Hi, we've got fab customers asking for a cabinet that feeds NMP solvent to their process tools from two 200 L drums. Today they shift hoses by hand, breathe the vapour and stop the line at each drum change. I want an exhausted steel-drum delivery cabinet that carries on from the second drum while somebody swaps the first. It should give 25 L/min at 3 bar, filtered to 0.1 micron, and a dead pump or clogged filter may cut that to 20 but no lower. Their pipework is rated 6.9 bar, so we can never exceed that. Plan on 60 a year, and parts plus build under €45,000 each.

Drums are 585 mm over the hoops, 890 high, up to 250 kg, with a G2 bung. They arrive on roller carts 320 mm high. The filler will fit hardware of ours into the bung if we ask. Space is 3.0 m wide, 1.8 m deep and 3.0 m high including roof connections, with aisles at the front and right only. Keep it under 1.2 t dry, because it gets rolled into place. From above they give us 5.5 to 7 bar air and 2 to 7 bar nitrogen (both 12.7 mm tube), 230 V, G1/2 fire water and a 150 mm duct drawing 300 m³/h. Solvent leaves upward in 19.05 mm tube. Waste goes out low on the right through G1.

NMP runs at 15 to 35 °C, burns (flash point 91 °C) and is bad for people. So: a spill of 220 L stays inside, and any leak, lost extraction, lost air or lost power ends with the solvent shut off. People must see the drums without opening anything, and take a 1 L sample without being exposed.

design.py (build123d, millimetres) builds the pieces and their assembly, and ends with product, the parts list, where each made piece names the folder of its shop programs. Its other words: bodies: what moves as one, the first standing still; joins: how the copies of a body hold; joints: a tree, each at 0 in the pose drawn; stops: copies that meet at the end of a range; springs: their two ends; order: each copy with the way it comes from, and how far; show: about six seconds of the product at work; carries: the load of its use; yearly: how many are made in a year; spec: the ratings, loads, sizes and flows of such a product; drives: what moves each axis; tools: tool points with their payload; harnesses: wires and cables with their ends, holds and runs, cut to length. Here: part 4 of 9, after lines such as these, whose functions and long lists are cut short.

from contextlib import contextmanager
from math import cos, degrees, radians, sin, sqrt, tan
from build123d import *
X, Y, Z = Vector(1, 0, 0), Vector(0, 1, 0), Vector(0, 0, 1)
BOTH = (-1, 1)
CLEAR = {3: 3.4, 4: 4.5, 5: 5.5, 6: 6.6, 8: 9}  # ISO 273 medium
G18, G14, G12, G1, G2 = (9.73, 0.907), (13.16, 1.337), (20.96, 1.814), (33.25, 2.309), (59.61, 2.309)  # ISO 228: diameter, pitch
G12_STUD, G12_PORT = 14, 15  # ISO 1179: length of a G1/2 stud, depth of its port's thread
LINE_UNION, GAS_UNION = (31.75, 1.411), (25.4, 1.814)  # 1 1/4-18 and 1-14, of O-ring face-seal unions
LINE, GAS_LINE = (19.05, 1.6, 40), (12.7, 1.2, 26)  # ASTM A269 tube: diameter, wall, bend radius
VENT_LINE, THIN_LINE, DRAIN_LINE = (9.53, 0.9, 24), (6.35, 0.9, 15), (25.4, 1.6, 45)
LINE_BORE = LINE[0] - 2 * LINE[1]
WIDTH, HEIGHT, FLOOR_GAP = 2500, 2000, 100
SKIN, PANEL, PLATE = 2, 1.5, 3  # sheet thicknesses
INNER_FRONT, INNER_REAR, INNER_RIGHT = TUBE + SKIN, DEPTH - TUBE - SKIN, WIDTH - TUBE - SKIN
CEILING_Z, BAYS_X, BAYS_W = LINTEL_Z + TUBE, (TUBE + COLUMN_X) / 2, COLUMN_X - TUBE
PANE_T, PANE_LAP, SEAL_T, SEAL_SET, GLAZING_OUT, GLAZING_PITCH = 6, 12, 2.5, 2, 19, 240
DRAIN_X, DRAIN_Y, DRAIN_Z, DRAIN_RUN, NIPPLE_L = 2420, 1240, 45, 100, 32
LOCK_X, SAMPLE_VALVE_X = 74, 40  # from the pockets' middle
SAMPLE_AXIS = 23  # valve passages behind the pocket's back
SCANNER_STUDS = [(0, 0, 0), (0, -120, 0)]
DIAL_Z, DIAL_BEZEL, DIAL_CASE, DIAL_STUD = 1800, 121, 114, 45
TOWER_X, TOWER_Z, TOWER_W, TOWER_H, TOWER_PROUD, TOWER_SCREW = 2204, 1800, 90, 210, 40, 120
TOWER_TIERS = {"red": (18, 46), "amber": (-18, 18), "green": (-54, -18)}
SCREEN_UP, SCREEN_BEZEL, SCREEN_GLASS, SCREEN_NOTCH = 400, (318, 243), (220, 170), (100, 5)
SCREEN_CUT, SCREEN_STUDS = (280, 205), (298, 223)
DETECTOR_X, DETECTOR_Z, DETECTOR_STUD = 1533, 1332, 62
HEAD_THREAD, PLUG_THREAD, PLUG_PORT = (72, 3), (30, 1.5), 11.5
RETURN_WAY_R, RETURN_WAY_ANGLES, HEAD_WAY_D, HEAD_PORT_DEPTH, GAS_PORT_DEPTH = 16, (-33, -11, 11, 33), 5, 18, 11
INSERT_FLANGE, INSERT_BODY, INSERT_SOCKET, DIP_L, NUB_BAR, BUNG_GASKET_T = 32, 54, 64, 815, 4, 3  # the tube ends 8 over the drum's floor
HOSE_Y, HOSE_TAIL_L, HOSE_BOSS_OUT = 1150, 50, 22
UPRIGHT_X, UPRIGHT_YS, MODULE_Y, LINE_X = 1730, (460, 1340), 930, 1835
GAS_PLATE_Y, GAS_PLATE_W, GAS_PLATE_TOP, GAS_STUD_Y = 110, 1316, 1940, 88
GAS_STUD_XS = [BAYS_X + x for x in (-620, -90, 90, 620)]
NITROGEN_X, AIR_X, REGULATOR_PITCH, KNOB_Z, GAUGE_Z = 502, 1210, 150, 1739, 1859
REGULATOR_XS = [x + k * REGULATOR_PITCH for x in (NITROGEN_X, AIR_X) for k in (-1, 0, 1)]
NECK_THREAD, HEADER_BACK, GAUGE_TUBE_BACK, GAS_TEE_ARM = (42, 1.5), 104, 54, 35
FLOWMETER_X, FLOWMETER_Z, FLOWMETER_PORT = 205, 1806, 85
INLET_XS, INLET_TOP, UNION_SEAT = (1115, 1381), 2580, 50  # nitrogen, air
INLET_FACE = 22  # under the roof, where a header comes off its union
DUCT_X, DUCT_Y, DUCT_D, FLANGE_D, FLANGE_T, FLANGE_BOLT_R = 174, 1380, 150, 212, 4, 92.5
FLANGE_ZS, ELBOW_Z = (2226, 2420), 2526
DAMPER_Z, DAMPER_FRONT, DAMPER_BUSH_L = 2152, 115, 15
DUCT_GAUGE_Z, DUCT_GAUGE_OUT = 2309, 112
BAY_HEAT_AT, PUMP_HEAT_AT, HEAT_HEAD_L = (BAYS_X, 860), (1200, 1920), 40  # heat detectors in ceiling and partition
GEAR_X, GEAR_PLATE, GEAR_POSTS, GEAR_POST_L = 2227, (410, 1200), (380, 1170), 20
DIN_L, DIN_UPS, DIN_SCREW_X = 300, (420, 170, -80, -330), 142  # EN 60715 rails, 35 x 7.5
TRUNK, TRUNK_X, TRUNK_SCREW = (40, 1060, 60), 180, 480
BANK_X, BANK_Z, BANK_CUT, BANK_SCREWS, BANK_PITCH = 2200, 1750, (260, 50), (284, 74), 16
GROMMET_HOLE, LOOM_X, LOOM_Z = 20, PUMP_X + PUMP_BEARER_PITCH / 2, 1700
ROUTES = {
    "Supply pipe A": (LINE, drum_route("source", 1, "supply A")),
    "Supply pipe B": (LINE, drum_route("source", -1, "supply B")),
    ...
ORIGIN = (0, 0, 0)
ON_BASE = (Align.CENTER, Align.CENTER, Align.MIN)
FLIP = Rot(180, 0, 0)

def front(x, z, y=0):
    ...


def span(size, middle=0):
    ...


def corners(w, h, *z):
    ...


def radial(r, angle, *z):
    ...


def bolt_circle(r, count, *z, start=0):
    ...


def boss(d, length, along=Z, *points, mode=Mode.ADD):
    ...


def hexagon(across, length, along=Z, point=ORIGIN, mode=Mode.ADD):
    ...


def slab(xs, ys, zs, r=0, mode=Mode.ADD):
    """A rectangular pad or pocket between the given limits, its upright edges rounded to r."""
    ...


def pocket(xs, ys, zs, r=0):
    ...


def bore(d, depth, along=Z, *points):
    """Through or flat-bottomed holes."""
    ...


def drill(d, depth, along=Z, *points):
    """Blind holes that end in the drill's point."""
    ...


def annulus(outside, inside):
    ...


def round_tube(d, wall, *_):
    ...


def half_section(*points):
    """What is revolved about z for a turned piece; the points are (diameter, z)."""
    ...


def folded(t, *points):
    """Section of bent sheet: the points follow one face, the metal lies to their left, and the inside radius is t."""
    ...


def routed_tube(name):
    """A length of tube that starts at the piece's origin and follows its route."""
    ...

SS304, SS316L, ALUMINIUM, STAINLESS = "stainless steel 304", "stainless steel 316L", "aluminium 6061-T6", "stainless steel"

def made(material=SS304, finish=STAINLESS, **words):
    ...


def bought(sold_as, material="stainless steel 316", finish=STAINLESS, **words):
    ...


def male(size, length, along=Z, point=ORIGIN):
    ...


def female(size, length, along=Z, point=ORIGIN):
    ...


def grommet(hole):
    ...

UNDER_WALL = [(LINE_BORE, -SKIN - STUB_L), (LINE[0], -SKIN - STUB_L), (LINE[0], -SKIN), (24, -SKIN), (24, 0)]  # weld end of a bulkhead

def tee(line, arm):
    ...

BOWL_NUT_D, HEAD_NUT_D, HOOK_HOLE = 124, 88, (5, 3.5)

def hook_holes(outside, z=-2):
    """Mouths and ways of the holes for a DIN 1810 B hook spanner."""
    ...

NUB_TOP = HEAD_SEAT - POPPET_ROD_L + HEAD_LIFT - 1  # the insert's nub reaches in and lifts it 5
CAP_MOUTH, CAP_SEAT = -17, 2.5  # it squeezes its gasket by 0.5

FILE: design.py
@made("PP ESD", "grey plastic", threads=[female(HEAD_THREAD, 12.5, Z, (0, 0, CAP_MOUTH))])
def make_shipping_cap():
    """Shuts all ways of an insert, which travels in its drum; it comes off only inside the exhausted bay."""
    d, top, recess = HEAD_THREAD[0], CAP_SEAT + 8, 69  # the recess grips the gasket's rim
    with BuildPart() as cap:
        revolve(half_section((d + 2, CAP_MOUTH), (HEAD_NUT_D - 2, CAP_MOUTH), (HEAD_NUT_D, CAP_MOUTH + 1), (HEAD_NUT_D, top - 1), (HEAD_NUT_D - 2, top), (0, top),
                             (0, CAP_SEAT), (recess, CAP_SEAT), (recess, 0.5), (d + 1, 0.5), (d + 1, -4.5), (d, -4.5), (d, CAP_MOUTH + 1)), Axis.Z)
        for point, way in hook_holes(HEAD_NUT_D):
            drill(*HOOK_HOLE, way, point)
    return cap.part


@made(SS316L)
def make_insert_nub():
    """A blade that stands on the dip tube's end."""
    with BuildPart() as blade:
        slab(span(19), (-INSERT_SOCKET, NUB_BAR - INSERT_SOCKET), span(SKIN))
        slab(span(8), (-INSERT_SOCKET, NUB_TOP), span(SKIN))
    return blade.part


@made(SS316L)
def make_dip_tube():
    with BuildPart() as tube:
        extrude(round_tube(*LINE), -DIP_L - LINE[0])
        split(bisect_by=Plane((0, 0, -DIP_L), z_dir=(-sin(radians(30)), 0, cos(radians(30)))))  # the slant keeps the mouth off the drum's floor
    return tube.part


CHECK_TAIL_L, CONNECTOR_L = 62, 24


def hose_tail(length):
    with BuildPart() as tail:
        revolve(half_section((0, -G12_STUD), (G12[0], -G12_STUD), (G12[0], 0), (26, 0), (26, 2), (21, 2), (21, 17), (30, 17), (30, length), (0, length)), Axis.Z)
        hexagon(24, 11, Z, (0, 0, 2))
        Hole(6.5)
    return tail.part


@bought("full-bore swivel hose tail G1/2 with FFKM face seal and crimp ferrule, DN19", SS316L, grams=150, threads=[male(G12, G12_STUD, -Z)])
def make_hose_tail():
    return hose_tail(HOSE_TAIL_L)


@bought("spring check valve, DN19 crimp hose tail to G1/2, opens at 0.15 bar, FFKM seals", SS316L, grams=200, threads=[male(G12, G12_STUD, -Z)])
def make_return_check_valve():
    """Keeps the return hose, whose own head is 0.04 bar, from emptying through an uncoupled head."""
    return hose_tail(CHECK_TAIL_L)


def push_in_connector(tube):
    with BuildPart() as fitting:
        boss(G14[0], 9, -Z)
        hexagon(17, 12)
        boss(tube + 6, CONNECTOR_L)
        Hole(tube / 2 - 1)
    return fitting.part


@bought("push-in connector R1/4 for 10 mm tube", grams=26, threads=[male(G14, 9, -Z)])
def make_large_gas_connector():
    return push_in_connector(10)


@bought("push-in connector R1/4 for 6 mm tube", grams=22, threads=[male(G14, 9, -Z)])
def make_purge_connector():
    return push_in_connector(6)


# ======== Gas panel ========
REGULATOR_OUTLET = (30, -30, -72)


def compression_port(line, along, point, start, seat):
    """A twin-ferrule tube nut; the tube bottoms at the seat."""
    d, wall, _ = line
    end = seat + round(6 + d / 2)
    hexagon(round(1.25 * d + 6), end - start, along, Vector(point) + along * start)
    bore(d, end - seat, along, Vector(point) + along * seat)
    bore(round(d - 2 * wall, 1), seat, along, point)


@made()
def make_gas_plate():
    foot = CEILING_Z + 2 * SKIN
    with BuildPart() as plate:
        extrude(Plane.YZ.offset(BAYS_X) * folded(SKIN, (GAS_PLATE_Y, GAS_PLATE_TOP), (GAS_PLATE_Y, foot), (GAS_STUD_Y - 14, foot)), GAS_PLATE_W / 2, both=True)
        bore(NECK_THREAD[0] + 0.5, SKIN, Y, *[(x, GAS_PLATE_Y, z) for x in REGULATOR_XS for z in (KNOB_Z, GAUGE_Z)])
        bore(16.5, SKIN, Y, *[(FLOWMETER_X, GAS_PLATE_Y, FLOWMETER_Z + s * FLOWMETER_PORT) for s in BOTH])
        bore(6, SKIN, -Z, *[(x, GAS_STUD_Y, foot) for x in GAS_STUD_XS])
    return plate.part


REGULATOR = "panel pressure regulator 0.05 to 7 bar, 1/2 in, with locking knob"


@bought(REGULATOR, grams=780, threads=[male(NECK_THREAD, 10), female(G14, GAS_PORT_DEPTH, Z, REGULATOR_OUTLET)])
def make_regulator():
    x, y, mouth = REGULATOR_OUTLET
    middle = Vector(0, 0, -GAUGE_TUBE_BACK)
    with BuildPart() as body:
        revolve(half_section((0, -66), (50, -66), (54, -64), (54, -SKIN), (NECK_THREAD[0], -SKIN), (NECK_THREAD[0], 10), (12.1, 10), (12.1, -10), (0, -10)), Axis.Z)
        boss(14, sqrt(x * x + y * y), (x, y, 0), middle)
        boss(18, 28, Z, (x, y, mouth))
        compression_port(GAS_LINE, -Z, middle, 12, HEADER_BACK - GAS_TEE_ARM - GAUGE_TUBE_BACK)
        compression_port(THIN_LINE, Y, middle, 25, 32)
        bore(6, sqrt(x * x + y * y), (x, y, 0), middle)
        bore(7, 23, Z, (x, y, mouth))
        bore(G14[0], GAS_PORT_DEPTH, Z, REGULATOR_OUTLET)  # Rp1/4
    return body.part


@bought(REGULATOR, "PA6", "grey plastic", grams=30)
def make_regulator_knob():
    with BuildPart() as knob:
        revolve(half_section((0, -9.9), (12, -9.9), (12, 10.1), (36, 10.1), (35, 38), (31, 40), (0, 40)), Axis.Z)
        bore(5, 26, -Z, *bolt_circle(19, 12, 40))
    return knob.part


@bought("panel ring nut M42 x 1.5", threads=[female(NECK_THREAD, 7)])
def make_ring_nut():
    with BuildPart() as ring:
        revolve(half_section((NECK_THREAD[0], 0), (56, 0), (56, 5), (52, 7), (NECK_THREAD[0], 7)), Axis.Z)
    return ring.part


# Behind each blanket regulator, set to 2 bar: shut-off valve, orifice and a sealed 50 mbar stage
# The orifice passes 41 L/min, and 108 with both stages failed open on 7 bar, which the vent takes with under 0.3 bar in the drum.
GAS_VALVE_L, GAS_VALVE_LEAD, ORIFICE_L, LOW_STAGE_L, PUSH_IN_L = 45, (0, 36, 37), 12, 60, 18


def solenoid_valve(length):
    boss(G14[0], 9, -Z)
    slab(span(22), span(22), (0, GAS_VALVE_L), 2)
    slab(span(22), (11, 50), (8, GAS_VALVE_LEAD[2]), 2)
    boss(16, length)
    bore(7, length + 9, Z, (0, 0, -9))


@bought("solenoid valve 2/2, normally shut, R1/4, 10 bar, 24 V 2 W, Ex mb", grams=190, threads=[male(G14, 9, -Z), female(G14, GAS_PORT_DEPTH, -Z, (0, 0, GAS_VALVE_L))])
def make_blanket_valve():
    with BuildPart() as valve:
        solenoid_valve(GAS_VALVE_L)
        bore(G14[0], GAS_PORT_DEPTH, -Z, (0, 0, GAS_VALVE_L))
    return valve.part


@bought("solenoid valve 3/2, normally exhausting, R1/4 to 10 push-in, 10 bar, 24 V 2 W, Ex mb", "aluminium 6061-T6", "aluminium", grams=170, threads=[male(G14, 9, -Z)])
def make_air_dump_valve():  # cuts and vents a pump's drive air
    with BuildPart() as valve:
        solenoid_valve(GAS_VALVE_L + PUSH_IN_L)
        boss(14, 32, -X, (0, 0, GAS_VALVE_L / 2))  # silencer
    return valve.part


@bought("orifice nipple R1/4, bore 1.3", grams=25, threads=[male(G14, 9, -Z), male(G14, 9, Z, (0, 0, ORIFICE_L))])
def make_blanket_orifice():
    with BuildPart() as nipple:
        boss(G14[0], ORIFICE_L + 18, Z, (0, 0, -9))
        hexagon(14, ORIFICE_L)
        bore(6, ORIFICE_L + 16, -Z, (0, 0, ORIFICE_L + 9))
        Hole(1.3 / 2)  # 41 L/min at 2 bar
    return nipple.part


@bought("blanketing regulator, sealed at 50 mbar, inlet to 10 bar, Rp1/4 to 10 push-in", grams=450, threads=[female(G14, GAS_PORT_DEPTH)])
def make_blanket_regulator():
    with BuildPart() as body:
        slab(span(28), span(28), (0, LOW_STAGE_L), 3)
        boss(16, LOW_STAGE_L + PUSH_IN_L)
        boss(64, 16, -Y, (0, -14, LOW_STAGE_L - 20))
        boss(26, 40, -Y, (0, -14, LOW_STAGE_L - 20))
        bore(8, LOW_STAGE_L + PUSH_IN_L)
        bore(G14[0], GAS_PORT_DEPTH)
    return body.part


GAUGE = "panel pressure gauge 40 mm, rear 1/4 in tube port"


def ticks(r, size, z, angles):
    with BuildSketch(Plane.XY.offset(z)) as marks:
        with Locations(*[Rot(0, 0, angle) * Pos(r, 0) for angle in angles]):
            Rectangle(*size)
    return marks.sketch


@bought(GAUGE, "stainless steel 316", "white paint", grams=90, threads=[male(NECK_THREAD, 7)])
def make_pressure_gauge():
    with BuildPart() as case:
        revolve(half_section((0, -18), (48, -18), (48, -SKIN), (NECK_THREAD[0], -SKIN), (NECK_THREAD[0], 7), (38, 7), (38, 5), (2, 5), (2, 6.5), (0, 6.5)), Axis.Z)
        compression_port(THIN_LINE, -Z, (0, 0, -10), 8, 12)
        extrude(ticks(16, (4, 0.8), 5, range(-45, 226, 27)), -0.3, mode=Mode.SUBTRACT)
    return case.part


@bought(GAUGE, "aluminium 6061-T6", "black paint")
def make_gauge_pointer():
    with BuildPart() as pointer:
        slab((-5, 15), span(1.2), (5, 5.6))
        boss(5, 1.5, Z, (0, 0, 5))
        Hole(1)
    return pointer.part


@bought("screwed gauge bezel M42 x 1.5", "PA6", "black plastic", threads=[female(NECK_THREAD, 8)])
def make_gauge_bezel():
    with BuildPart() as ring:
        revolve(half_section((NECK_THREAD[0], 0), (52, 0), (52, 8), (49, 10), (38, 10), (38, 9), (NECK_THREAD[0], 9)), Axis.Z)
    return ring.part


@bought("gauge glass 40 x 2", "glass", "clear")
def make_gauge_glass():
    with BuildPart() as glass:
        boss(40, 2)
    return glass.part


FLOWMETER = "panel flowmeter for nitrogen, 5 to 50 L/min"


@bought(FLOWMETER, "acrylic", "clear", grams=260, threads=[male((16, 1.5), 12, -Z, (0, s * FLOWMETER_PORT, 0)) for s in BOTH])
def make_flowmeter():
    with BuildPart() as body:
        slab(span(38), span(2 * FLOWMETER_PORT + 40), (0, 30), 3)
        for s in BOTH:
            boss(16, 12, -Z, (0, s * FLOWMETER_PORT, 0))
            boss(12, 26, -Z, (0, s * FLOWMETER_PORT, 0))
            bore(4, 41, Z, (0, s * FLOWMETER_PORT, -26))
        bore(10, 2 * FLOWMETER_PORT + 8, Y, (0, -FLOWMETER_PORT - 4, 15))
        bore(2.5, 2 * FLOWMETER_PORT + 24, Y, (0, -FLOWMETER_PORT - 12, 15))
        for k in range(-6, 7):
            pocket((6, 14), span(0.8, 10 * k), (29.7, 30))
    return body.part


@bought(FLOWMETER, grams=8)
def make_flowmeter_float():
    with BuildPart() as rod:
        boss(2.5, 2 * FLOWMETER_PORT + 24, Y, (0, -FLOWMETER_PORT - 12, 15))
        boss(8, 10, Y, (0, -5, 15))
    return rod.part


@bought("orbital weld tee 1/2 in, electropolished", SS316L)
def make_gas_tee():
    with BuildPart() as fitting:
        tee(GAS_LINE, GAS_TEE_ARM)
    return fitting.part


@made(SS316L)
def make_header_spool():
    with BuildPart() as tube:
        extrude(round_tube(*GAS_LINE), REGULATOR_PITCH - 2 * GAS_TEE_ARM)
    return tube.part


@bought("gas pressure switch 24 V 0.5 W, 1 to 10 bar, 1/2 in tube port", grams=160)
def make_pressure_switch():
    with BuildPart() as body:
        boss(30, 48, Z, (0, 0, 4))
        compression_port(GAS_LINE, -Z, (0, 0, 8), 4, 8)
    return body.part


@bought("weld-in bulkhead union, 1/2 in O-ring face seal to 1/2 in tube nut", SS316L, threads=[male(GAS_UNION, 13, Z, (0, 0, -INLET_FACE))])
def make_inlet_union():
    with BuildPart() as body:
        revolve(half_section((0, -INLET_FACE), (GAS_UNION[0], -INLET_FACE), (GAS_UNION[0], 0), (36, 0), (36, 4), (19, 8), (19, 40), (0, 40)), Axis.Z)
        compression_port(GAS_LINE, Z, -Z * INLET_FACE, INLET_FACE + 36, INLET_FACE + UNION_SEAT)
    return body.part


@made(SS316L)
def make_inlet_riser():
    with BuildPart() as tube:
        routed_tube("Inlet riser")
    return tube.part


# ======== Exhaust ========
DUCT_R, TAPPING_Z, TAPPING_L = DUCT_D / 2, 2345, 12
STUB_TOP, SPOOL_L = FLANGE_ZS[0] - SEAL_SET / 2, FLANGE_ZS[1] - FLANGE_ZS[0] - SEAL_SET
DIAL_DEPTH, DIAL_PORT = 42, (-42, 0, -56)


@made()
def make_duct_stub():
    with BuildPart() as tube:
        extrude(round_tube(DUCT_D, PANEL), STUB_TOP - HEIGHT)
        bore(14, DUCT_D, Y, (0, -DUCT_R, DAMPER_Z - HEIGHT))
    return tube.part


@made()
def make_duct_spool():
    with BuildPart() as tube:
        extrude(round_tube(DUCT_D, PANEL), SPOOL_L)
        bore(12, 10, X, (-DUCT_R, 0, TAPPING_Z - STUB_TOP - SEAL_SET))
    return tube.part


@made()
def make_elbow_half():
    with BuildPart() as tube:
        extrude(Pos(0, 0, DUCT_D) * round_tube(DUCT_D, PANEL), FLANGE_ZS[1] + SEAL_SET / 2 - ELBOW_Z - DUCT_D)
        split(bisect_by=Plane(ORIGIN, z_dir=-Y - Z))
    return tube.part


def flange_ring(inside, t):
    extrude(annulus(FLANGE_D, inside), t)
    bore(7, t, Z, *bolt_circle(FLANGE_BOLT_R, 6, 0))


@made()
def make_duct_flange():
    with BuildPart() as ring:
        flange_ring(DUCT_D + 0.3, FLANGE_T)
    return ring.part


@made("rubber EPDM", "black rubber")
def make_duct_gasket():
    with BuildPart() as ring:
        flange_ring(DUCT_D - 2 * PANEL, SEAL_T)
    return ring.part


@made()
def make_damper_bush():
    with BuildPart() as bush:
        revolve(half_section((0, -PANEL), (13.8, -PANEL), (13.8, 0), (20, 0), (20, DAMPER_BUSH_L - 0.5), (19, DAMPER_BUSH_L), (0, DAMPER_BUSH_L)), Axis.Z)
        Hole((DAMPER_SHAFT_D + 0.5) / 2)
    return bush.part


DAMPER_REACH, DAMPER_SHAFT_D = DUCT_R + DAMPER_BUSH_L, 10


@made(threads=[male(6, 14, Z, (0, 0, -DAMPER_REACH - 13))])
def make_damper_shaft():
    tip, d = -DAMPER_REACH - 13, DAMPER_SHAFT_D
    with BuildPart() as shaft:
        revolve(half_section((0, tip), (4.6, tip), (6, tip + 0.7), (6, tip + 17), (d - 1, tip + 17), (d, tip + 17.5), (d, DAMPER_FRONT), (0, DAMPER_FRONT)), Axis.Z)
    return shaft.part


@made()
def make_damper_collar():
    with BuildPart() as collar:
        extrude(annulus(16, DAMPER_SHAFT_D + 0.1), DAMPER_FRONT - DAMPER_REACH)
    return collar.part


@made()
def make_damper_blade():
    with BuildPart() as blade:
        boss(DUCT_D - 7, PANEL)
    return blade.part


@made()
def make_damper_lever():
    with BuildPart() as lever:
        slab(span(30), (-15, 95), (0, PLATE), 4)
    return lever.part


@bought("large washer ISO 7093 M6")
def make_large_washer():
    with BuildPart() as washer:
        extrude(annulus(18, 6.4), 1.6)
    return washer.part


@made(threads=[female(G18, 8, -Z, (0, 0, TAPPING_L))])
def make_tapping_boss():
    with BuildPart() as body:
        revolve(half_section((8.8, -PANEL), (11.9, -PANEL), (11.9, 0), (16, 0), (16, TAPPING_L), (G18[0], TAPPING_L), (G18[0], TAPPING_L - 8), (8.8, TAPPING_L - 8)), Axis.Z)  # Rp1/8
    return body.part


@bought("differential pressure switch 24 V 0.2 W, 20 to 300 Pa, R1/8, with a gauge branch", "PC", "grey plastic", grams=130, threads=[male(G18, 7, -Z)])
def make_draught_switch():
    with BuildPart() as body:
        boss(G18[0], 7, -Z)
        hexagon(14, 10)
        boss(72, 40, Z, (0, 0, 10))
        boss(11, 50, -X, (0, 0, 22))
        bore(4, 31, Z, (0, 0, -7))
        bore(3.5, 50, -X, (0, 0, 22))
    return body.part


DIAL = "differential pressure gauge 0 to 500 Pa, 4 in"
DIAL_STUDS = [(0, s * DIAL_STUD, -DIAL_DEPTH) for s in BOTH]


@bought(DIAL, "aluminium A380", "dark grey paint", grams=480, threads=[male(5, 11, -Z, p) for p in DIAL_STUDS])
def make_dial_case():
    with BuildPart() as case:
        revolve(half_section((0, -DIAL_DEPTH), (DIAL_CASE - 4, -DIAL_DEPTH), (DIAL_CASE, 2 - DIAL_DEPTH), (DIAL_CASE, 0), (DIAL_BEZEL, 0), (DIAL_BEZEL, 10),
                             (DIAL_BEZEL - 6, 13), (102, 13), (102, 10), (98, 10), (98, 5), (0, 5)), Axis.Z)
        slab(span(1.2), (-26, 34), (6.5, 7.2))
        boss(5, 2.2, Z, (0, -26, 5))
        boss(5, 11, -Z, *DIAL_STUDS)
        boss(11, 14, Z, DIAL_PORT)
        bore(4, 12, Z, DIAL_PORT)
    return case.part


@bought(DIAL, "aluminium 6061-T6", "white paint", grams=20)
def make_dial_face():
    with BuildPart() as face:
        boss(98, 1, Z, (0, 0, 5))
        for s in BOTH:
            pocket((s * 4, s * 50), (-50, -24), (5, 6))
        bore(5.2, 1, Z, (0, -26, 5))
        boss(14, 4, Z, (0, -38, 5))  # zero screw
        extrude(Pos(0, -26) * ticks(58, (7, 0.8), 6, range(55, 126, 7)), -0.3, mode=Mode.SUBTRACT)
    return face.part


@bought(DIAL, "acrylic", "clear", grams=25)
def make_dial_window():
    with BuildPart() as window:
        boss(102, 2.5, Z, (0, 0, 10))
    return window.part


@made()
def make_dial_bracket():
    rise = DUCT_GAUGE_Z - STUB_TOP - SEAL_SET - FLANGE_T
    with BuildPart() as bracket:
        extrude(Plane.YZ * folded(SKIN, (DIAL_STUD + 8, 0), (-rise, 0), (-rise, DUCT_R + 3 - DUCT_GAUGE_OUT)), 25, both=True)
        bore(CLEAR[5], SKIN, -Z, *[(0, s * DIAL_STUD, 0) for s in BOTH])
    return bracket.part


@made()
def make_dial_stirrup():
    y, leg = DIAL_BEZEL / 2 + 2, DIAL_DEPTH - SKIN
    with BuildPart() as stirrup:
        extrude(Plane.YZ * folded(SKIN, (y, leg), (y, 0), (-y, 0), (-y, leg)), 12, both=True)
        bore(CLEAR[5], SKIN, -Z, *[(0, s * DIAL_STUD, 0) for s in BOTH])
    return stirrup.part


# ======== Fire line and drain ========
FIRE_BOSS_TOP, FIRE_VALVE_L, DRAIN_VALVE_L, PIPE_ENGAGES = 39, 96, 88, 13


@made(SS316L, threads=[male(G12, 16, -Z, (0, 0, FIRE_BOSS_TOP))])
def make_fire_boss():
    with BuildPart() as body:
        revolve(half_section(*UNDER_WALL, (34, 0), (34, 4), (G12[0], 4), (G12[0], FIRE_BOSS_TOP - 1.3), (G12[0] - 2.6, FIRE_BOSS_TOP), (14, FIRE_BOSS_TOP), (14, 0),
                             (LINE_BORE, -1)), Axis.Z)  # G1/2
    return body.part


def valve_ends(size, length):
    return [female(size, PIPE_ENGAGES + 2, -X * s, (s * length / 2, 0, 0)) for s in BOTH]


def ball_valve(size, length, way):
    """Body of a full-bore valve along x, its stem up."""
    across = round(size[0] + 7)
    boss(across + 9, length - 36, X, (18 - length / 2, 0, 0))
    boss(way + 12, way + 13, Z)
    for s in BOTH:
        hexagon(across, 18, -X * s, (s * length / 2, 0, 0))
        bore(size[0], PIPE_ENGAGES + 2, -X * s, (s * length / 2, 0, 0))
    bore(way, length, X, (-length / 2, 0, 0))
    bore(way + 6.1, 3 * way, Z, (0, 0, -way / 2 - 2.1))


def valve_lever(way, tail, reach, width):
    boss(way + 6, 1.5 * way + 17, Z, (0, 0, -way / 2 - 2))
    bore(way, 2 * way, X, (-way, 0, 0))
    slab((-tail, reach), span(width), (way + 15, way + 19), 8)


@bought("ball valve G1/2 with lever", "brass", "black paint", grams=240, threads=valve_ends(G12, FIRE_VALVE_L))
def make_fire_valve():
    with BuildPart() as body:
        ball_valve(G12, FIRE_VALVE_L, 14)
    return body.part


@bought("ball valve G1/2 with lever", finish="red paint", grams=70)
def make_fire_lever():
    with BuildPart() as lever:
        valve_lever(14, 48, 60, 28)
    return lever.part


@bought("ball valve G1 with lever, PTFE seats", grams=520, threads=valve_ends(G1, DRAIN_VALVE_L))
def make_drain_valve():
    with BuildPart() as body:
        ball_valve(G1, DRAIN_VALVE_L, 22)
    return body.part


@bought("ball valve G1 with lever, PTFE seats", grams=140)
def make_drain_lever():
    with BuildPart() as lever:
        valve_lever(22, 16, 110, 22)
    return lever.part


OUTLET_MOUTH = (WIDTH - DRAIN_X, 0, 70)


@bought("union elbow G1, male and female, cone seat", grams=480, threads=[male(G1, 16, Z, (0, 0, -PIPE_ENGAGES)), female(G1, 16, -X, OUTLET_MOUTH)])
def make_sump_outlet():  # brings the sump's drain out to the right side, beside the process drain
    with BuildPart() as elbow:
        with BuildLine() as path:
            FilletPolyline((0, 0, -PIPE_ENGAGES), (0, 0, OUTLET_MOUTH[2]), OUTLET_MOUTH, radius=24)
        sweep(Pos(0, 0, -PIPE_ENGAGES) * annulus(G1[0], 22), path.wire())
        hexagon(46, 22, Z, (0, 0, 16))
        bore(22, 22, Z, (0, 0, 16))
        hexagon(41, 22, -X, OUTLET_MOUTH)
        bore(22, 22, -X, OUTLET_MOUTH)
        bore(G1[0], 16, -X, OUTLET_MOUTH)
    return elbow.part


FIRE_VALVE_Z = HEIGHT + FIRE_BOSS_TOP - PIPE_ENGAGES + FIRE_VALVE_L / 2
FIRE_RISER_Z, FIRE_RISER_L, FIRE_ELBOW_ARM = FIRE_VALVE_Z + FIRE_VALVE_L / 2 - PIPE_ENGAGES, 520, 28


@bought("black steel pipe nipple 1/2 in x 520, EN 10241", "mild steel S235", "black paint", threads=[male(G12, 16), male(G12, 16, -Z, (0, 0, FIRE_RISER_L))])
def make_fire_riser():
    top = FIRE_RISER_L
    with BuildPart() as tube:
        revolve(half_section((16, 0), (G12[0], 0), (G12[0], 16), (21.3, 17), (21.3, top - 17), (G12[0], top - 16), (G12[0], top), (16, top)), Axis.Z)
    return tube.part


@bought("malleable iron elbow Rp1/2, EN 10242 A1", "mild steel S235", "black paint", grams=95,
        threads=[female(G12, PIPE_ENGAGES + 2, -way, way * FIRE_ELBOW_ARM) for way in (-Z, Y)])
def make_fire_elbow():
    with BuildPart() as fitting:
        with BuildLine() as path:
            FilletPolyline(-Z * FIRE_ELBOW_ARM, ORIGIN, Y * FIRE_ELBOW_ARM, radius=15)
        sweep(Pos(-Z * FIRE_ELBOW_ARM) * annulus(27, 16), path.wire())
        for way in (-Z, Y):
            boss(31, 7, -way, way * FIRE_ELBOW_ARM)
            bore(G12[0], PIPE_ENGAGES + 2, -way, way * FIRE_ELBOW_ARM)
    return fitting.part


@bought("pendent sprinkler R1/2, K40, 68 C glass bulb", "brass", "chrome", grams=60, threads=[male(G12, G12_STUD, -Z)])
def make_sprinkler():
    with BuildPart() as head:
        boss(G12[0], G12_STUD, -Z)
        hexagon(22, 7)
        slab(span(22), span(4), (7, 38))
        pocket(span(15), span(4), (7, 33))
        boss(4, 26, Z, (0, 0, 7))
        boss(28, 1.2, Z, (0, 0, 38))
        bore(9, G12_STUD + 4, Z, (0, 0, -G12_STUD))
    return head.part


@bought("horizontal sidewall sprinkler R1/2, K40, 68 C glass bulb", "brass", "chrome", grams=70, threads=[male(G12, G12_STUD, -Z)])
def make_sidewall_sprinkler():
    with BuildPart() as head:
        add(make_sprinkler())
        slab(span(28), (12, 13.2), (26, 50))  # the hood that throws the water forward and down
    return head.part


# ======== Sampler ========
SAMPLE_MIDDLE, SAMPLE_SEAT = Vector(0, 0, -SAMPLE_AXIS), 18
SAMPLE_COCK, SAMPLE_NEEDLE = "angle ball valve 1/4 in, panel mount", "angle metering valve 1/4 in, panel mount"


def sample_valve(*ports):
    slab(span(24), span(24), span(24, -SAMPLE_AXIS), 3)
    revolve(half_section((0, -12), (22, -12), (22, -PANEL), (16, -PANEL), (16, 10), (0, 10)), Axis.Z)
    for way in ports:
        compression_port(THIN_LINE, way, SAMPLE_MIDDLE, 11, SAMPLE_SEAT)
    bore(9.1, SAMPLE_AXIS + 16.1, -Z, (0, 0, 10))


def sample_stem(*ways):
    boss(9, SAMPLE_AXIS + 30, -Z, (0, 0, 24))
    for way in ways:
        bore(4, 9, way, SAMPLE_MIDDLE - way * 2)
    pocket((3, 5), span(9), (13, 24))


def on_flat():
    """The flatted socket of a push-on valve handle."""
    bore(8.9, 11, Z, (0, 0, 13))
    slab((3, 5), span(9), (13, 24))


@bought(SAMPLE_COCK, SS316L, threads=[male((16, 1), 10)])
def make_sample_cock():
    with BuildPart() as body:
        sample_valve(-Z, X)
    return body.part


@bought(SAMPLE_COCK, SS316L)
def make_cock_stem():
    with BuildPart() as stem:
        sample_stem(-Z, -Y)
    return stem.part


@bought("lever handle for a 1/4 in ball valve", "PA6", "light grey plastic")
def make_cock_handle():
    with BuildPart() as handle:
        boss(26, 16, Z, (0, 0, 13))
        slab(span(50), span(12), (17, 33), 5)
        on_flat()
    return handle.part


@bought(SAMPLE_NEEDLE, SS316L, threads=[male((16, 1), 10)])
def make_metering_valve():
    with BuildPart() as body:
        sample_valve(-X, -Y)
    return body.part


@bought(SAMPLE_NEEDLE, SS316L)
def make_metering_stem():
    with BuildPart() as stem:
        sample_stem(-X, -Y)
    return stem.part


@bought("round knob for a 1/4 in metering valve", "PA6", "black plastic")
def make_metering_knob():
    with BuildPart() as knob:
        revolve(half_section((0, 13), (22, 13), (36, 20), (36, 31), (32, 33), (0, 33)), Axis.Z)
        on_flat()
    return knob.part


@made(SS316L)
def make_sample_link():
    with BuildPart() as tube:
        extrude(round_tube(*THIN_LINE), SAMPLE_VALVE_X - SAMPLE_SEAT, both=True)
    return tube.part


@made(SS316L)
def make_sample_spout():
    with BuildPart() as tube:
        routed_tube("Sample spout")
    return tube.part


@bought("PFA sample bottle 1 L", "PFA", "white plastic", grams=190, prop=True)
def make_sample_bottle():
    with BuildPart() as bottle:
        revolve(half_section((0, 0), (84, 0), (92, 4), (92, 160), (42, 190), (42, 210), (39, 210), (39, 189), (89, 159), (89, 5), (83, 2), (0, 2)), Axis.Z)
    return bottle.part


# ======== Operator's panel ========
SCANNER, SCANNER_SEAT = "cordless barcode scanner in its wall cradle, 5 V 2.5 W", 26
SCANNER_GRIP = ((-12, 62, 24, 21), (-60, 62, 17, 18), (-115, 54, 18, 18), (-152, 48, 24, 20))  # along it: height of its middle, half width, half depth


@bought(SCANNER, "ABS", "black plastic", grams=200, threads=[male(4, 9, -Z, p) for p in SCANNER_STUDS])
def make_scanner_cradle():
    with BuildPart() as cradle:
        with BuildSketch():
            with BuildLine():
                RadiusArc((0, 48), (48, 0), 48)
                Spline((48, 0), (38, -48), (31, -95), (33, -138), (23, -157), (0, -161), tangents=[-Y, -X])
                mirror(about=Plane.YZ)
            make_face()
        extrude(amount=SCANNER_SEAT)
        fillet(cradle.edges().group_by(Axis.Z)[-1], 6)
        boss(4, 9, -Z, *SCANNER_STUDS)
    return cradle.part


@bought(SCANNER, "ABS", "black plastic", grams=220)
def make_scanner():
    with BuildPart() as gun:
        for y, z, *half_axes in SCANNER_GRIP:
            with BuildSketch(Plane(front(0, z, y))):
                Ellipse(*half_axes)
        loft()
        fillet(gun.edges().sort_by(Axis.Y)[0], 6)
        with BuildSketch(Plane.XZ) as head:
            Polygon((0, SCANNER_SEAT), (35, SCANNER_SEAT), (40, 94), (0, 94), align=None)
            fillet(head.vertices().sort_by(Axis.X)[-1], 18)
        revolve(axis=Axis.Z)
        extrude(Pos(0, 0, 94) * annulus(38, 34), -1, mode=Mode.SUBTRACT)  # round the indicator's window
        slab(span(26), (-146, -124), (SCANNER_SEAT, 46), 6)  # heel with the charging contacts
        slab(span(14), (-64, -30), (36, 56), 5)  # trigger
    return gun.part


TOWER = "wall signal tower 24 V 4 W, three tiers and sounder, with clear cover"


def tower_section(low, high):
    """A length of the tower's arched section."""
    with BuildSketch(Plane.XZ.offset(-high)) as section:
        Ellipse(TOWER_W / 2, TOWER_PROUD)
        split(bisect_by=Plane.XZ, keep=Keep.BOTTOM)
    return extrude(section.sketch, high - low, dir=-Y, mode=Mode.PRIVATE)


@bought(TOWER, "ABS", "#e4e0d0 plastic", grams=220)
def make_signal_tower():
    with BuildPart() as body:
        add(tower_section(*span(TOWER_H)))
        fillet(body.edges().filter_by(GeomType.ELLIPSE), 10)
        pocket(span(TOWER_W), (TOWER_TIERS["green"][0], TOWER_TIERS["red"][1]), (6, 50))
        for k in range(3):
            pocket((8, 30), span(2, -68 - 5 * k), (28, 50))
    return body.part


def tower_lens(colour):
    add(tower_section(*TOWER_TIERS[colour]))
    split(bisect_by=Plane.XY.offset(6))
    flutes = [radial(1, angle) for angle in range(34, 147, 16)]
    bore(4, TOWER_H, Y, *[(x * (TOWER_W / 2 + 1), -TOWER_H / 2, z * (TOWER_PROUD + 1)) for x, z in flutes])


@bought(TOWER, "PC", "#7a1c1c plastic", grams=20)
def make_red_lens():
    with BuildPart() as lens:
        tower_lens("red")
    return lens.part


@bought(TOWER, "PC", "#ffa818 plastic", grams=20)
def make_amber_lens():
    with BuildPart() as lens:
        tower_lens("amber")
    return lens.part


@bought(TOWER, "PC", "#20e070 plastic", grams=20)
def make_green_lens():
    with BuildPart() as lens:
        tower_lens("green")
    return lens.part


@bought(TOWER, "PC", "clear", grams=110)
def make_tower_cover():
    with BuildPart() as cover:
        slab(span(TOWER_W + 10), span(TOWER_H + 10), (0, 50), 8)
        fillet(cover.edges().group_by(Axis.Z)[-1], 6)
        slab(span(125), span(2 * TOWER_SCREW + 18), (0, 3), 50)
        pocket(span(TOWER_W), span(TOWER_H), (0, 46))
        bore(CLEAR[4], 3, Z, *[(0, s * TOWER_SCREW, 0) for s in BOTH])
    return cover.part


SCREEN = "touch panel 10.4 in, 24 V 12 W"
SCREEN_DEPTH, OPERATOR_DEPTH, OPERATOR_THREAD = 45, 50, (22, 1.5)


@bought(SCREEN, "aluminium A380", STAINLESS, grams=1900, threads=[male(4, 10, -Z, p) for p in corners(*SCREEN_STUDS, 0)])
def make_touch_panel():
    with BuildPart() as case:
        slab(*map(span, SCREEN_BEZEL), (0, 6), 5)
        chamfer(case.edges().group_by(Axis.Z)[-1], 2)
        pocket(*[span(size + 3) for size in SCREEN_GLASS], (3, 6))
        pocket(span(SCREEN_NOTCH[0]), span(2 * SCREEN_NOTCH[1], -SCREEN_BEZEL[1] / 2), (2, 6))
        slab(*[span(size - 2) for size in SCREEN_CUT], (-SCREEN_DEPTH, 0), 3)
        boss(4, 10, -Z, *corners(*SCREEN_STUDS, 0))
    return case.part


@bought(SCREEN, "glass", "#2458e0 plastic", grams=190)
def make_touch_screen():
    with BuildPart() as glass:
        slab(*map(span, SCREEN_GLASS), (3, 5))
    return glass.part


def pilot_lamp():
    revolve(half_section((0, -OPERATOR_DEPTH), (20, -OPERATOR_DEPTH), (20, -14), (22, -14), (22, 0), (30, 0), (30, 5), (27, 6), (25, 12), (16, 15), (0, 16)), Axis.Z)


@bought("pilot lamp 22 mm, white LED 24 V 0.4 W", "PC", "white plastic", grams=20, threads=[male(OPERATOR_THREAD, 14, -Z)])
def make_power_lamp():
    with BuildPart() as lamp:
        pilot_lamp()
    return lamp.part


@bought("pilot lamp 22 mm, amber LED 24 V 0.4 W", "PC", "#e0b030 plastic", grams=20, threads=[male(OPERATOR_THREAD, 14, -Z)])
def make_alarm_lamp():
    with BuildPart() as lamp:
        pilot_lamp()
    return lamp.part


def operator_body(travel, *bezel):
    """Barrel and contact block of a push button; the plunger's collar runs in the wide room."""
    revolve(half_section((0, -OPERATOR_DEPTH), (20, -OPERATOR_DEPTH), (20, -14), (22, -14), (22, 0), *bezel, (10.1, 2), (10.1, -6), (14.2, -6), (14.2, -9 - travel),
                         (0, -9 - travel)), Axis.Z)


PLUNGER = [(0, -9), (14, -9), (14, -6), (10, -6)]
RESET, RESET_TRAVEL = "push button 22 mm, 1 NO, 24 V 2 A, with its return spring", 3
STOP, STOP_TRAVEL = "latching emergency stop button 22 mm, 2 NC, 24 V 2 A, with shroud", 5


@bought(RESET, "zinc", "chrome", grams=40, threads=[male(OPERATOR_THREAD, 14, -Z)])
def make_reset_switch():
    with BuildPart() as body:
        operator_body(RESET_TRAVEL, (30, 0), (30, 9), (28, 10), (26.4, 10), (26.4, 2))
    return body.part


@bought(RESET, "PA6", "black plastic", grams=4)
def make_reset_button():
    with BuildPart() as button:
        revolve(half_section(*PLUNGER, (10, 6), (26, 6), (26, 12), (24, 13), (0, 13)), Axis.Z)
    return button.part

@bought(STOP, "zinc", "dark grey paint", grams=120, threads=[male(OPERATOR_THREAD, 14, -Z)])
def make_stop_switch():
    with BuildPart() as body:
        operator_body(STOP_TRAVEL, (66, 0), (76, 34), (72, 34), (63, 2))
    return body.part


@bought(STOP, "PA6", "#b01828 plastic", grams=15)
def make_stop_button():
    with BuildPart() as button:
        revolve(half_section(*PLUNGER, (10, 12), (24, 12), (24, 20), (40, 22), (40, 29), (30, 33), (0, 34)), Axis.Z)
    return button.part


# ======== Sensors ========
@bought("inductive NAMUR sensor M18, 8 V 0.03 W, 12 mm range", grams=70, threads=[male((18, 1), 40, -Z)])
def make_drum_sensor():
    with BuildPart() as sensor:
        boss(18, 58, Z, (0, 0, -40))
        hexagon(24, 4)
    return sensor.part


HEADSPACE_SOCKET = (0, 30, 28)


@bought("low pressure switch R1/8, PTFE diaphragm, NAMUR contact 8 V 0.03 W, opens under 10 mbar, bears 1 bar", grams=180, threads=[male(G18, 7, -Z)])
def make_headspace_switch():
    with BuildPart() as body:
        boss(G18[0], 7, -Z)
        hexagon(14, 8)
        boss(44, 30, Z, (0, 0, 8))
        boss(14, 12, -Y, HEADSPACE_SOCKET)
        bore(4, 17, Z, (0, 0, -7))
    return body.part


@bought("probe heat detector Ex mb, 57 C, two opening contacts of 24 V 0.25 A, M18 bulkhead", grams=190, threads=[male((18, 1), 14, -Z)])
def make_heat_detector():
    with BuildPart() as body:
        revolve(half_section((0, -70), (12, -70), (14, -68), (14, -14), (18, -14), (18, 0), (22, 0), (22, HEAT_HEAD_L), (0, HEAT_HEAD_L)), Axis.Z)
        hexagon(24, 8)
    return body.part


@bought("ultrasonic NAMUR low-level switch M18, 8 V 0.03 W, through the drum's wall, with a dry-coupling pad on a nose that gives 10 mm", grams=80, threads=[male((18, 1), 40, -Z)])
def make_level_sensor():
    with BuildPart() as sensor:
        boss(18, 58, Z, (0, 0, -40))
        boss(14, 30)  # a drum pushes it in by 5 to 8
        hexagon(24, 4)
    return sensor.part


@bought("optical NAMUR leak sensor M18, 8 V 0.03 W", "PFA", "white plastic", grams=50, threads=[male((18, 1), 24, -Z)])
def make_leak_sensor():
    with BuildPart() as sensor:
        revolve(half_section((0, -41), (14, -34), (14, -24), (18, -24), (18, 24), (0, 24)), Axis.Z)
        hexagon(24, 4)
    return sensor.part


@bought("pressure transmitter 0 to 10 bar, G1/4, 4 to 20 mA, 24 V 0.5 W, Ex ia", SS316L, grams=110, threads=[male(G14, 11, -Z)])
def make_pressure_transmitter():
    with BuildPart() as sensor:
        boss(G14[0], 11, -Z)
        hexagon(27, 9)
        boss(24, 56)
    return sensor.part


@bought("solvent vapour detector Ex d, 24 V 2 W", "aluminium A380", "dark grey paint", grams=900)
def make_vapour_detector():
    with BuildPart() as body:
        slab(span(66), span(2 * DETECTOR_STUD + 16), (0, 4), 5)
        slab(span(66), span(2 * DETECTOR_STUD - 20), (0, 50), 6)
        bore(CLEAR[5], 4, Z, *[(0, s * DETECTOR_STUD, 0) for s in BOTH])
        bore(26, 4, -Z, (0, -24, 50))
    return body.part


# ======== Control gear ========
DIN_TOP = 7.5
DIN_SCREWS = [(s * DIN_SCREW_X, up) for up in DIN_UPS for s in BOTH]
TRUNK_SCREWS = [(s * TRUNK_X, k * TRUNK_SCREW) for s in BOTH for k in (-1, 0, 1)]


@made(ALUMINIUM, "aluminium")
def make_gear_plate():
    with BuildPart() as plate:
        slab(*map(span, GEAR_PLATE), (-PLATE, 0), 5)
        bore(7, PLATE, -Z, *corners(*GEAR_POSTS, 0))
        bore(5, PLATE, -Z, *[(x, y, 0) for x, y in DIN_SCREWS + TRUNK_SCREWS])
    return plate.part


@bought("top-hat rail EN 60715, 35 x 7.5 x 300", "mild steel S235", "zinc steel")
def make_mounting_rail():
    half = [(13.5, 0), (13.5, DIN_TOP - 1), (17.5, DIN_TOP - 1), (17.5, DIN_TOP), (12.5, DIN_TOP), (12.5, 1)]
    with BuildPart() as rail:
        with BuildSketch(Plane.YZ):
            Polygon(*half, *[(-y, z) for y, z in half[::-1]], align=None)
        extrude(amount=DIN_L / 2, both=True)
        bore(CLEAR[5], 1, Z, *[(s * DIN_SCREW_X, 0, 0) for s in BOTH])
    return rail.part


@bought("slotted wiring duct 40 x 60 x 1060", "PVC", "grey plastic", grams=420)
def make_wiring_duct():
    w, length, high = TRUNK
    with BuildPart() as duct:
        slab(span(w), span(length), (0, high))
        pocket(span(w - 4), span(length), (2, high))
        for s in BOTH:
            pocket(span(1.2, s * w / 2), span(length), (high - 6, high - 3))  # takes the cover's barb
        with Locations(*[(0, 50 * k, 12) for k in range(-10, 11)]):
            Box(w, 24, high, align=ON_BASE, mode=Mode.SUBTRACT)
        bore(CLEAR[5], 2, Z, *[(0, k * TRUNK_SCREW, 0) for k in (-1, 0, 1)])
    return duct.part


@bought("snap-on cover for a 40 wiring duct, 1060 long", "PVC", "grey plastic", grams=110)
def make_duct_cover():
    w, length, _ = TRUNK
    half = [(w / 2, 0), (w / 2, -3), (w / 2 - 0.5, -3), (w / 2, -5.5), (w / 2 + 1.2, -5.5), (w / 2 + 1.2, 1.5)]
    with BuildPart() as cover:
        with BuildSketch(Plane.XZ):
            Polygon(*half, *[(-x, z) for x, z in half[::-1]], align=None)
        extrude(amount=length / 2, both=True)
    return cover.part


GEAR = {  # rail, middle along it, width, height, depth
    "Purge controller": (0, -108, 54, 84, 70), "Leakage breaker": (0, -60, 36, 84, 70), "Power supply": (0, 10, 50, 124, 115), "Branch breaker": (0, 75, 18, 84, 70),
    "Safety relay": (1, -115, 23, 100, 115), "Contactor": (1, -70, 45, 78, 85), "Controller": (1, 45, 160, 100, 75),
    "Barrier": (2, -100, 20, 110, 115), "Loop isolator": (2, 26, 20, 110, 115), "Terminal strip": (3, 0, 250, 50, 40)}


def rail_unit(name, toggle=False):
    """A housing that clips onto the rail, with its terminal shoulders above and below."""
    _, _, w, h, deep = GEAR[name]
    slab(span(w), span(h), (3, DIN_TOP + deep - 20))
    slab(span(w), span(min(45, h - 20)), (3, DIN_TOP + deep))
    pocket(span(w), span(34), (0, DIN_TOP))
    pocket(span(w), span(35), (DIN_TOP - 1, DIN_TOP))
    pocket(span(w), (-20.5, -19), (3, 20))  # frees the clip
    pocket(span(w), (-17.5, -16), (DIN_TOP, 20))
    if toggle:
        slab(span(w - 6), (0, 8), (DIN_TOP + deep, DIN_TOP + deep + 9))


ISOLATOR, ISOLATOR_BACK = "rotary main switch Ex de, 2 poles, 230 V 20 A, with padlock handle", WIDTH - INNER_RIGHT + PANEL


@bought(ISOLATOR, "PA6", "dark grey plastic", grams=260, threads=[male(OPERATOR_THREAD, 12, -Z, (0, 0, 8))])
def make_isolator():
    with BuildPart() as body:
        slab(span(60), span(60), (-ISOLATOR_BACK - 60, -ISOLATOR_BACK), 4)
        boss(OPERATOR_THREAD[0], ISOLATOR_BACK + 8, -Z, (0, 0, 8))
        bore(10.1, 50, -Z, (0, 0, 8))
    return body.part


@bought(ISOLATOR, "PA6", "red plastic", grams=50)
def make_isolator_handle():
    with BuildPart() as handle:
        revolve(half_section((0, -41.9), (10, -41.9), (10, 8.1), (36, 8.1), (36, 1), (56, 1), (56, 12), (0, 12)), Axis.Z)
        slab(span(12), span(54), (12, 28), 4)
        bore(8, 12, X, (-6, -17, 20))
    return handle.part


PURGE_PORT = (0, 0, DIN_TOP + GEAR["Purge controller"][4] + 16)


@bought("encapsulated purge controller Ex px, 230 V 3 W, with pressure sensor, flow switch input, purge timer and 2-pole 6 A cut-off", "PA6", "light grey plastic", grams=380)
def make_purge_controller():
    with BuildPart() as unit:
        rail_unit("Purge controller")
        boss(11, 16, -Z, PURGE_PORT)
        bore(4, 16, -Z, PURGE_PORT)
    return unit.part


@bought("RCBO 230 V 6 A, 30 mA", "PA6", "light grey plastic", grams=200)
def make_leakage_breaker():
    with BuildPart() as unit:
        rail_unit("Leakage breaker", True)
    return unit.part


@bought("rail power supply 230 V to 24 V 5 A, 120 W", "aluminium 6061-T6", "aluminium", grams=620)
def make_power_supply():
    with BuildPart() as unit:
        rail_unit("Power supply")
    return unit.part


@bought("circuit breaker 24 V DC 3 A", "PA6", "light grey plastic", grams=110)
def make_branch_breaker():
    with BuildPart() as unit:
        rail_unit("Branch breaker", True)
    return unit.part


@bought("two-channel safety relay 24 V 2 W", "PA6", "yellow plastic", grams=190)
def make_safety_relay():
    with BuildPart() as unit:
        rail_unit("Safety relay")
    return unit.part


@bought("contactor with guided contacts, coil 24 V 3 W, 9 A", "PA6", "dark grey plastic", grams=340)
def make_contactor():
    with BuildPart() as unit:
        rail_unit("Contactor")
    return unit.part


@bought("PLC 24 V 12 W, 24 inputs, 24 outputs in four separately fed groups, 2 analogue inputs, RS-232, 2 Ethernet ports", "ABS", "dark grey plastic", grams=620)
def make_controller():
    with BuildPart() as unit:
        rail_unit("Controller")
    return unit.part


@bought("two-channel intrinsic-safety barrier for NAMUR sensors and contacts, 24 V 1 W, with screen terminals earthed by the rail", "PA6", "blue plastic", grams=130)
def make_barrier():
    with BuildPart() as unit:
        rail_unit("Barrier")
    return unit.part


@bought("intrinsically safe transmitter supply, 4 to 20 mA, 24 V 1.3 W, with a screen terminal earthed by the rail", "PA6", "blue plastic", grams=130)
def make_loop_isolator():
    with BuildPart() as unit:
        rail_unit("Loop isolator")
    return unit.part


@bought("rail terminal strip, 59 ways of 1.5 mm2 with earth terminals and bridges, 500 V 17.5 A", "PA6", "grey plastic", grams=410)
def make_terminal_strip():
    with BuildPart() as unit:
        rail_unit("Terminal strip")
    return unit.part


BANK_OUT = 22
BANK_PORTS = [((k - 6.5) * BANK_PITCH, -10, -BANK_OUT) for k in range(14)]
BANK_INLET = (-100, 12, -BANK_OUT)


@bought("through-wall bank of 14 solenoid valves 3/2, 24 V 0.6 W each, with dump valve", "aluminium A380", "light grey paint", grams=1700,
        threads=[female(5, 10, Z, p) for p in corners(*BANK_SCREWS, 0)])
def make_solenoid_bank():
    with BuildPart() as bank:
        slab(*[span(size + 16) for size in BANK_SCREWS], (0, 12), 4)
        slab(*[span(size - 2) for size in BANK_CUT], (-10, 0), 4)
        for x, _, _ in BANK_PORTS:
            slab(span(BANK_PITCH - 1, x), span(64), (12, 58))
        boss(9, BANK_OUT, Z, *BANK_PORTS)
        boss(16, BANK_OUT, Z, BANK_INLET)
        bore(2.5, BANK_OUT, Z, *BANK_PORTS)
        bore(7, BANK_OUT, Z, BANK_INLET)
        bore(5, 10, Z, *corners(*BANK_SCREWS, 0))
    return bank.part


@made("rubber EPDM", "black rubber")
def make_bank_gasket():
    with BuildPart() as gasket:
        slab(*[span(size + 16) for size in BANK_SCREWS], (-SEAL_T, 0), 4)
        pocket(*map(span, BANK_CUT), (-SEAL_T, 0), 4)
        bore(CLEAR[5], SEAL_T, -Z, *corners(*BANK_SCREWS, 0))
    return gasket.part


@made()
def make_loom_rail():
    with BuildPart() as tube:
        routed_tube("Loom rail")
    return tube.part


@made()
def make_cable_rail():
    with BuildPart() as tube:
        routed_tube("Cable rail")
    return tube.part


@made()
def make_rail_foot():
    with BuildPart() as pad:
        extrude(annulus(40, GAS_LINE[0] + 0.1), PLATE)
    return pad.part


TIE_MOUNT_H = 6


@bought("self-adhesive cable tie mount 28 x 28", "PA6", "white plastic")
def make_tie_mount():
    with BuildPart() as mount:
        slab(span(28), span(28), (0, 2), 2)
        slab(span(12), span(12), (2, TIE_MOUNT_H))
        pocket(span(12), span(6), (2, 4))
        pocket(span(6), span(12), (2, 4))
    return mount.part


GLAND_THREAD, LARGE_GLAND_THREAD, CONDUIT_SEAT = (20, 1.5), (32, 1.5), 18


def gland_body(*outline):
    revolve(half_section((0, -10), (20, -10), (20, 0), *outline, (0, outline[-1][1])), Axis.Z)
    hexagon(27, 8)


@bought("conduit gland M20 x 1.5", "brass", "chrome", threads=[male(GLAND_THREAD, 10, -Z)])
def make_conduit_gland():
    with BuildPart() as gland:
        gland_body((24, 0), (24, 14), (29, 14), (29, 50), (28, 52))
        bore(25.5, 40, Z, (0, 0, CONDUIT_SEAT))
        Hole(3.75)
    return gland.part


@bought("cable gland M32 x 1.5 with a seal of six 5 mm holes and their plugs", "brass", "chrome", grams=110, threads=[male(LARGE_GLAND_THREAD, 10, -Z)])
def make_cable_gland():
    with BuildPart() as gland:
        boss(LARGE_GLAND_THREAD[0], 40, Z, (0, 0, -10))
        hexagon(36, 8)
        hexagon(36, 14, Z, (0, 0, 12))
        Hole(8)
    return gland.part


@bought("cable gland M20 x 1.5 with a three-hole seal", "brass", "chrome", threads=[male(GLAND_THREAD, 10, -Z)])
def make_small_cable_gland():
    with BuildPart() as gland:
        gland_body((20, 12), (22, 12), (22, 26), (18, 30))
        hexagon(24, 12, Z, (0, 0, 12))
        Hole(5.5)
    return gland.part


@bought("purge bulkhead M20 x 1.5, 6 push-in, with restrictor", "brass", "chrome", threads=[male(GLAND_THREAD, 10, -Z)])
def make_purge_nozzle():
    with BuildPart() as nozzle:
        gland_body((13, 0), (13, 22))
        Hole(1.5)
    return nozzle.part


@bought("purge relief vent M20 x 1.5 with spark arrestor, opens at 200 Pa, with an outflow switch 8 V 0.03 W that closes at 20 L/min", grams=140,
        threads=[male(GLAND_THREAD, 10, -Z)])
def make_purge_vent():
    with BuildPart() as vent:
        gland_body((20, 10), (36, 10), (36, 30), (32, 32))
        boss(18, 26, -Z)  # the flow switch
        bore(14, 52, Z, (0, 0, -26))
        for way in (X, Y):
            bore(8, 36, way, Z * 20 - way * 18)
    return vent.part


@bought("open grommet for a 20 hole", "rubber EPDM", "black rubber")
def make_grommet():
    with BuildPart() as ring:
        grommet(GROMMET_HOLE)
    return ring.part


@bought("sealing grommet for a 20 hole, IP67, for cables of 4 to 6", "rubber EPDM", "black rubber")
def make_sealing_grommet():
    with BuildPart() as ring:
        grommet(GROMMET_HOLE)
        extrude(annulus(GROMMET_HOLE, 5.5), 2)
    return ring.part


# ======== Fitting: every call places copies, joins them and adds its step to the order ========
PLACES, BODIES = {}, {"cabinet": []}
ORDER, JOINS, JOINTS, STOPS, SPRINGS, DRIVES = ([] for _ in range(6))
MOUNTS, EARTH_POINTS = {}, {}
bench = {"place": Location(), "body": "cabinet", "steps": ORDER, "exit": ()}
HERE = Location()


@contextmanager
def working(**state):
    before = dict(bench)
    bench.update(state)
    yield
    bench.update(before)


def at(place):
    return working(place=bench["place"] * place)


def reached_by(*moves):
    """The further way out of the cabinet, in the machine's frame, for what is fitted inside it."""
    return working(exit=moves)


def spot(point=ORIGIN):
    """A point of the present place, in the machine's frame."""
    return [round(v, 3) for v in (bench["place"] * Location(Vector(point))).position]


def heading(vector):
    return [round(v, 6) for v in (bench["place"] * Location(Vector(vector))).position - bench["place"].position]


def step(copies, *moves, **words):
    """The moves lead from the copies' place outward."""
    if len(moves) == 1 and not words and not bench["exit"]:
        words = {"from": heading(moves[0].normalized()), "travel": round(moves[0].length)}
    elif moves:
        words["path"] = [heading(move) for move in moves] + [list(move) for move in bench["exit"]]
    bench["steps"].append({"put": list(copies), **words})


def join(kind, copies, others):
    JOINS.extend([copy, other, kind] for copy in copies for other in others)


def put(piece, places=HERE, **joins):
    copies = []
    for place in places if isinstance(places, list) else [places]:
        PLACES.setdefault(piece, []).append(bench["place"] * place)
        copies.append(f"{piece}-{len(PLACES[piece])}")
    BODIES[bench["body"]] += copies
    for kind, others in joins.items():
        join(kind, copies, others)
    return copies


def fit(piece, places=HERE, *moves, **joins):
    copies = put(piece, places, **joins)
    step(copies, *moves)
    return copies


def insert(piece, places, travel=30, **joins):
    """Screws, nuts, studs and fittings, each of which comes along its own axis."""
    by_axis = {}
    for place in places if isinstance(places, list) else [places]:
        by_axis.setdefault(tuple(round(v, 6) for v in place.z_axis.direction), []).append(place)
    return [copy for axis, alike in by_axis.items() for copy in fit(piece, alike, Vector(axis) * travel, **joins)]


def behind(x, y, z):
    """A place on the back of a panel, looking away from it."""
    return Pos(x, y, z) * FLIP


@contextmanager
def group(name, *moves, **words):
    steps = []
    with working(steps=steps, exit=()):
        yield
    bench["steps"].append({"group": name, "steps": steps})
    step(["@" + name], *moves, **words)


@contextmanager
def moving(name, kind, point=ORIGIN, axis=Z, **words):
    joint = {"name": name, "type": kind, "on": bench["body"], "moves": name, "at": spot(point), "axis": heading(axis), **words}
    JOINTS.append(joint)
    BODIES[name] = []
    with working(body=name):
        yield joint


def stops(joint, *pairs):
    STOPS.extend({"joint": joint["name"], "at": end, "between": pair} for end, pair in zip(joint["range"], pairs))


def sprung(copies, seat, body, end):
    """From a seat on the cabinet to an end on the body."""
    SPRINGS.append({"copy": copies[0], "from": ["cabinet", spot(seat)], "to": [body, spot(end)]})


def unit(name, kind, fixed, mobile, *moves, **words):
    """A bought unit of a fixed and a moving part."""
    pair = put(fixed)
    with moving(name, kind, **words) as joint:
        pair += put(mobile)
    joint["holds_by"] = pair  # by its own friction or latch; the reset button springs back instead
    if kind == "slide":
        stops(joint, pair, pair)
    step(pair, *moves)
    return pair


def pipe(name, *moves, turned=False, **joins):
    """A routed tube; turned: its twin on the other side of the valve module."""
    twin = Pos(LINE_X, MODULE_Y) * Rot(0, 0, 180 * turned) * Pos(-LINE_X, -MODULE_Y)
    return fit(name, twin * Pos(ROUTES[name][1][0]), *moves, **joins)
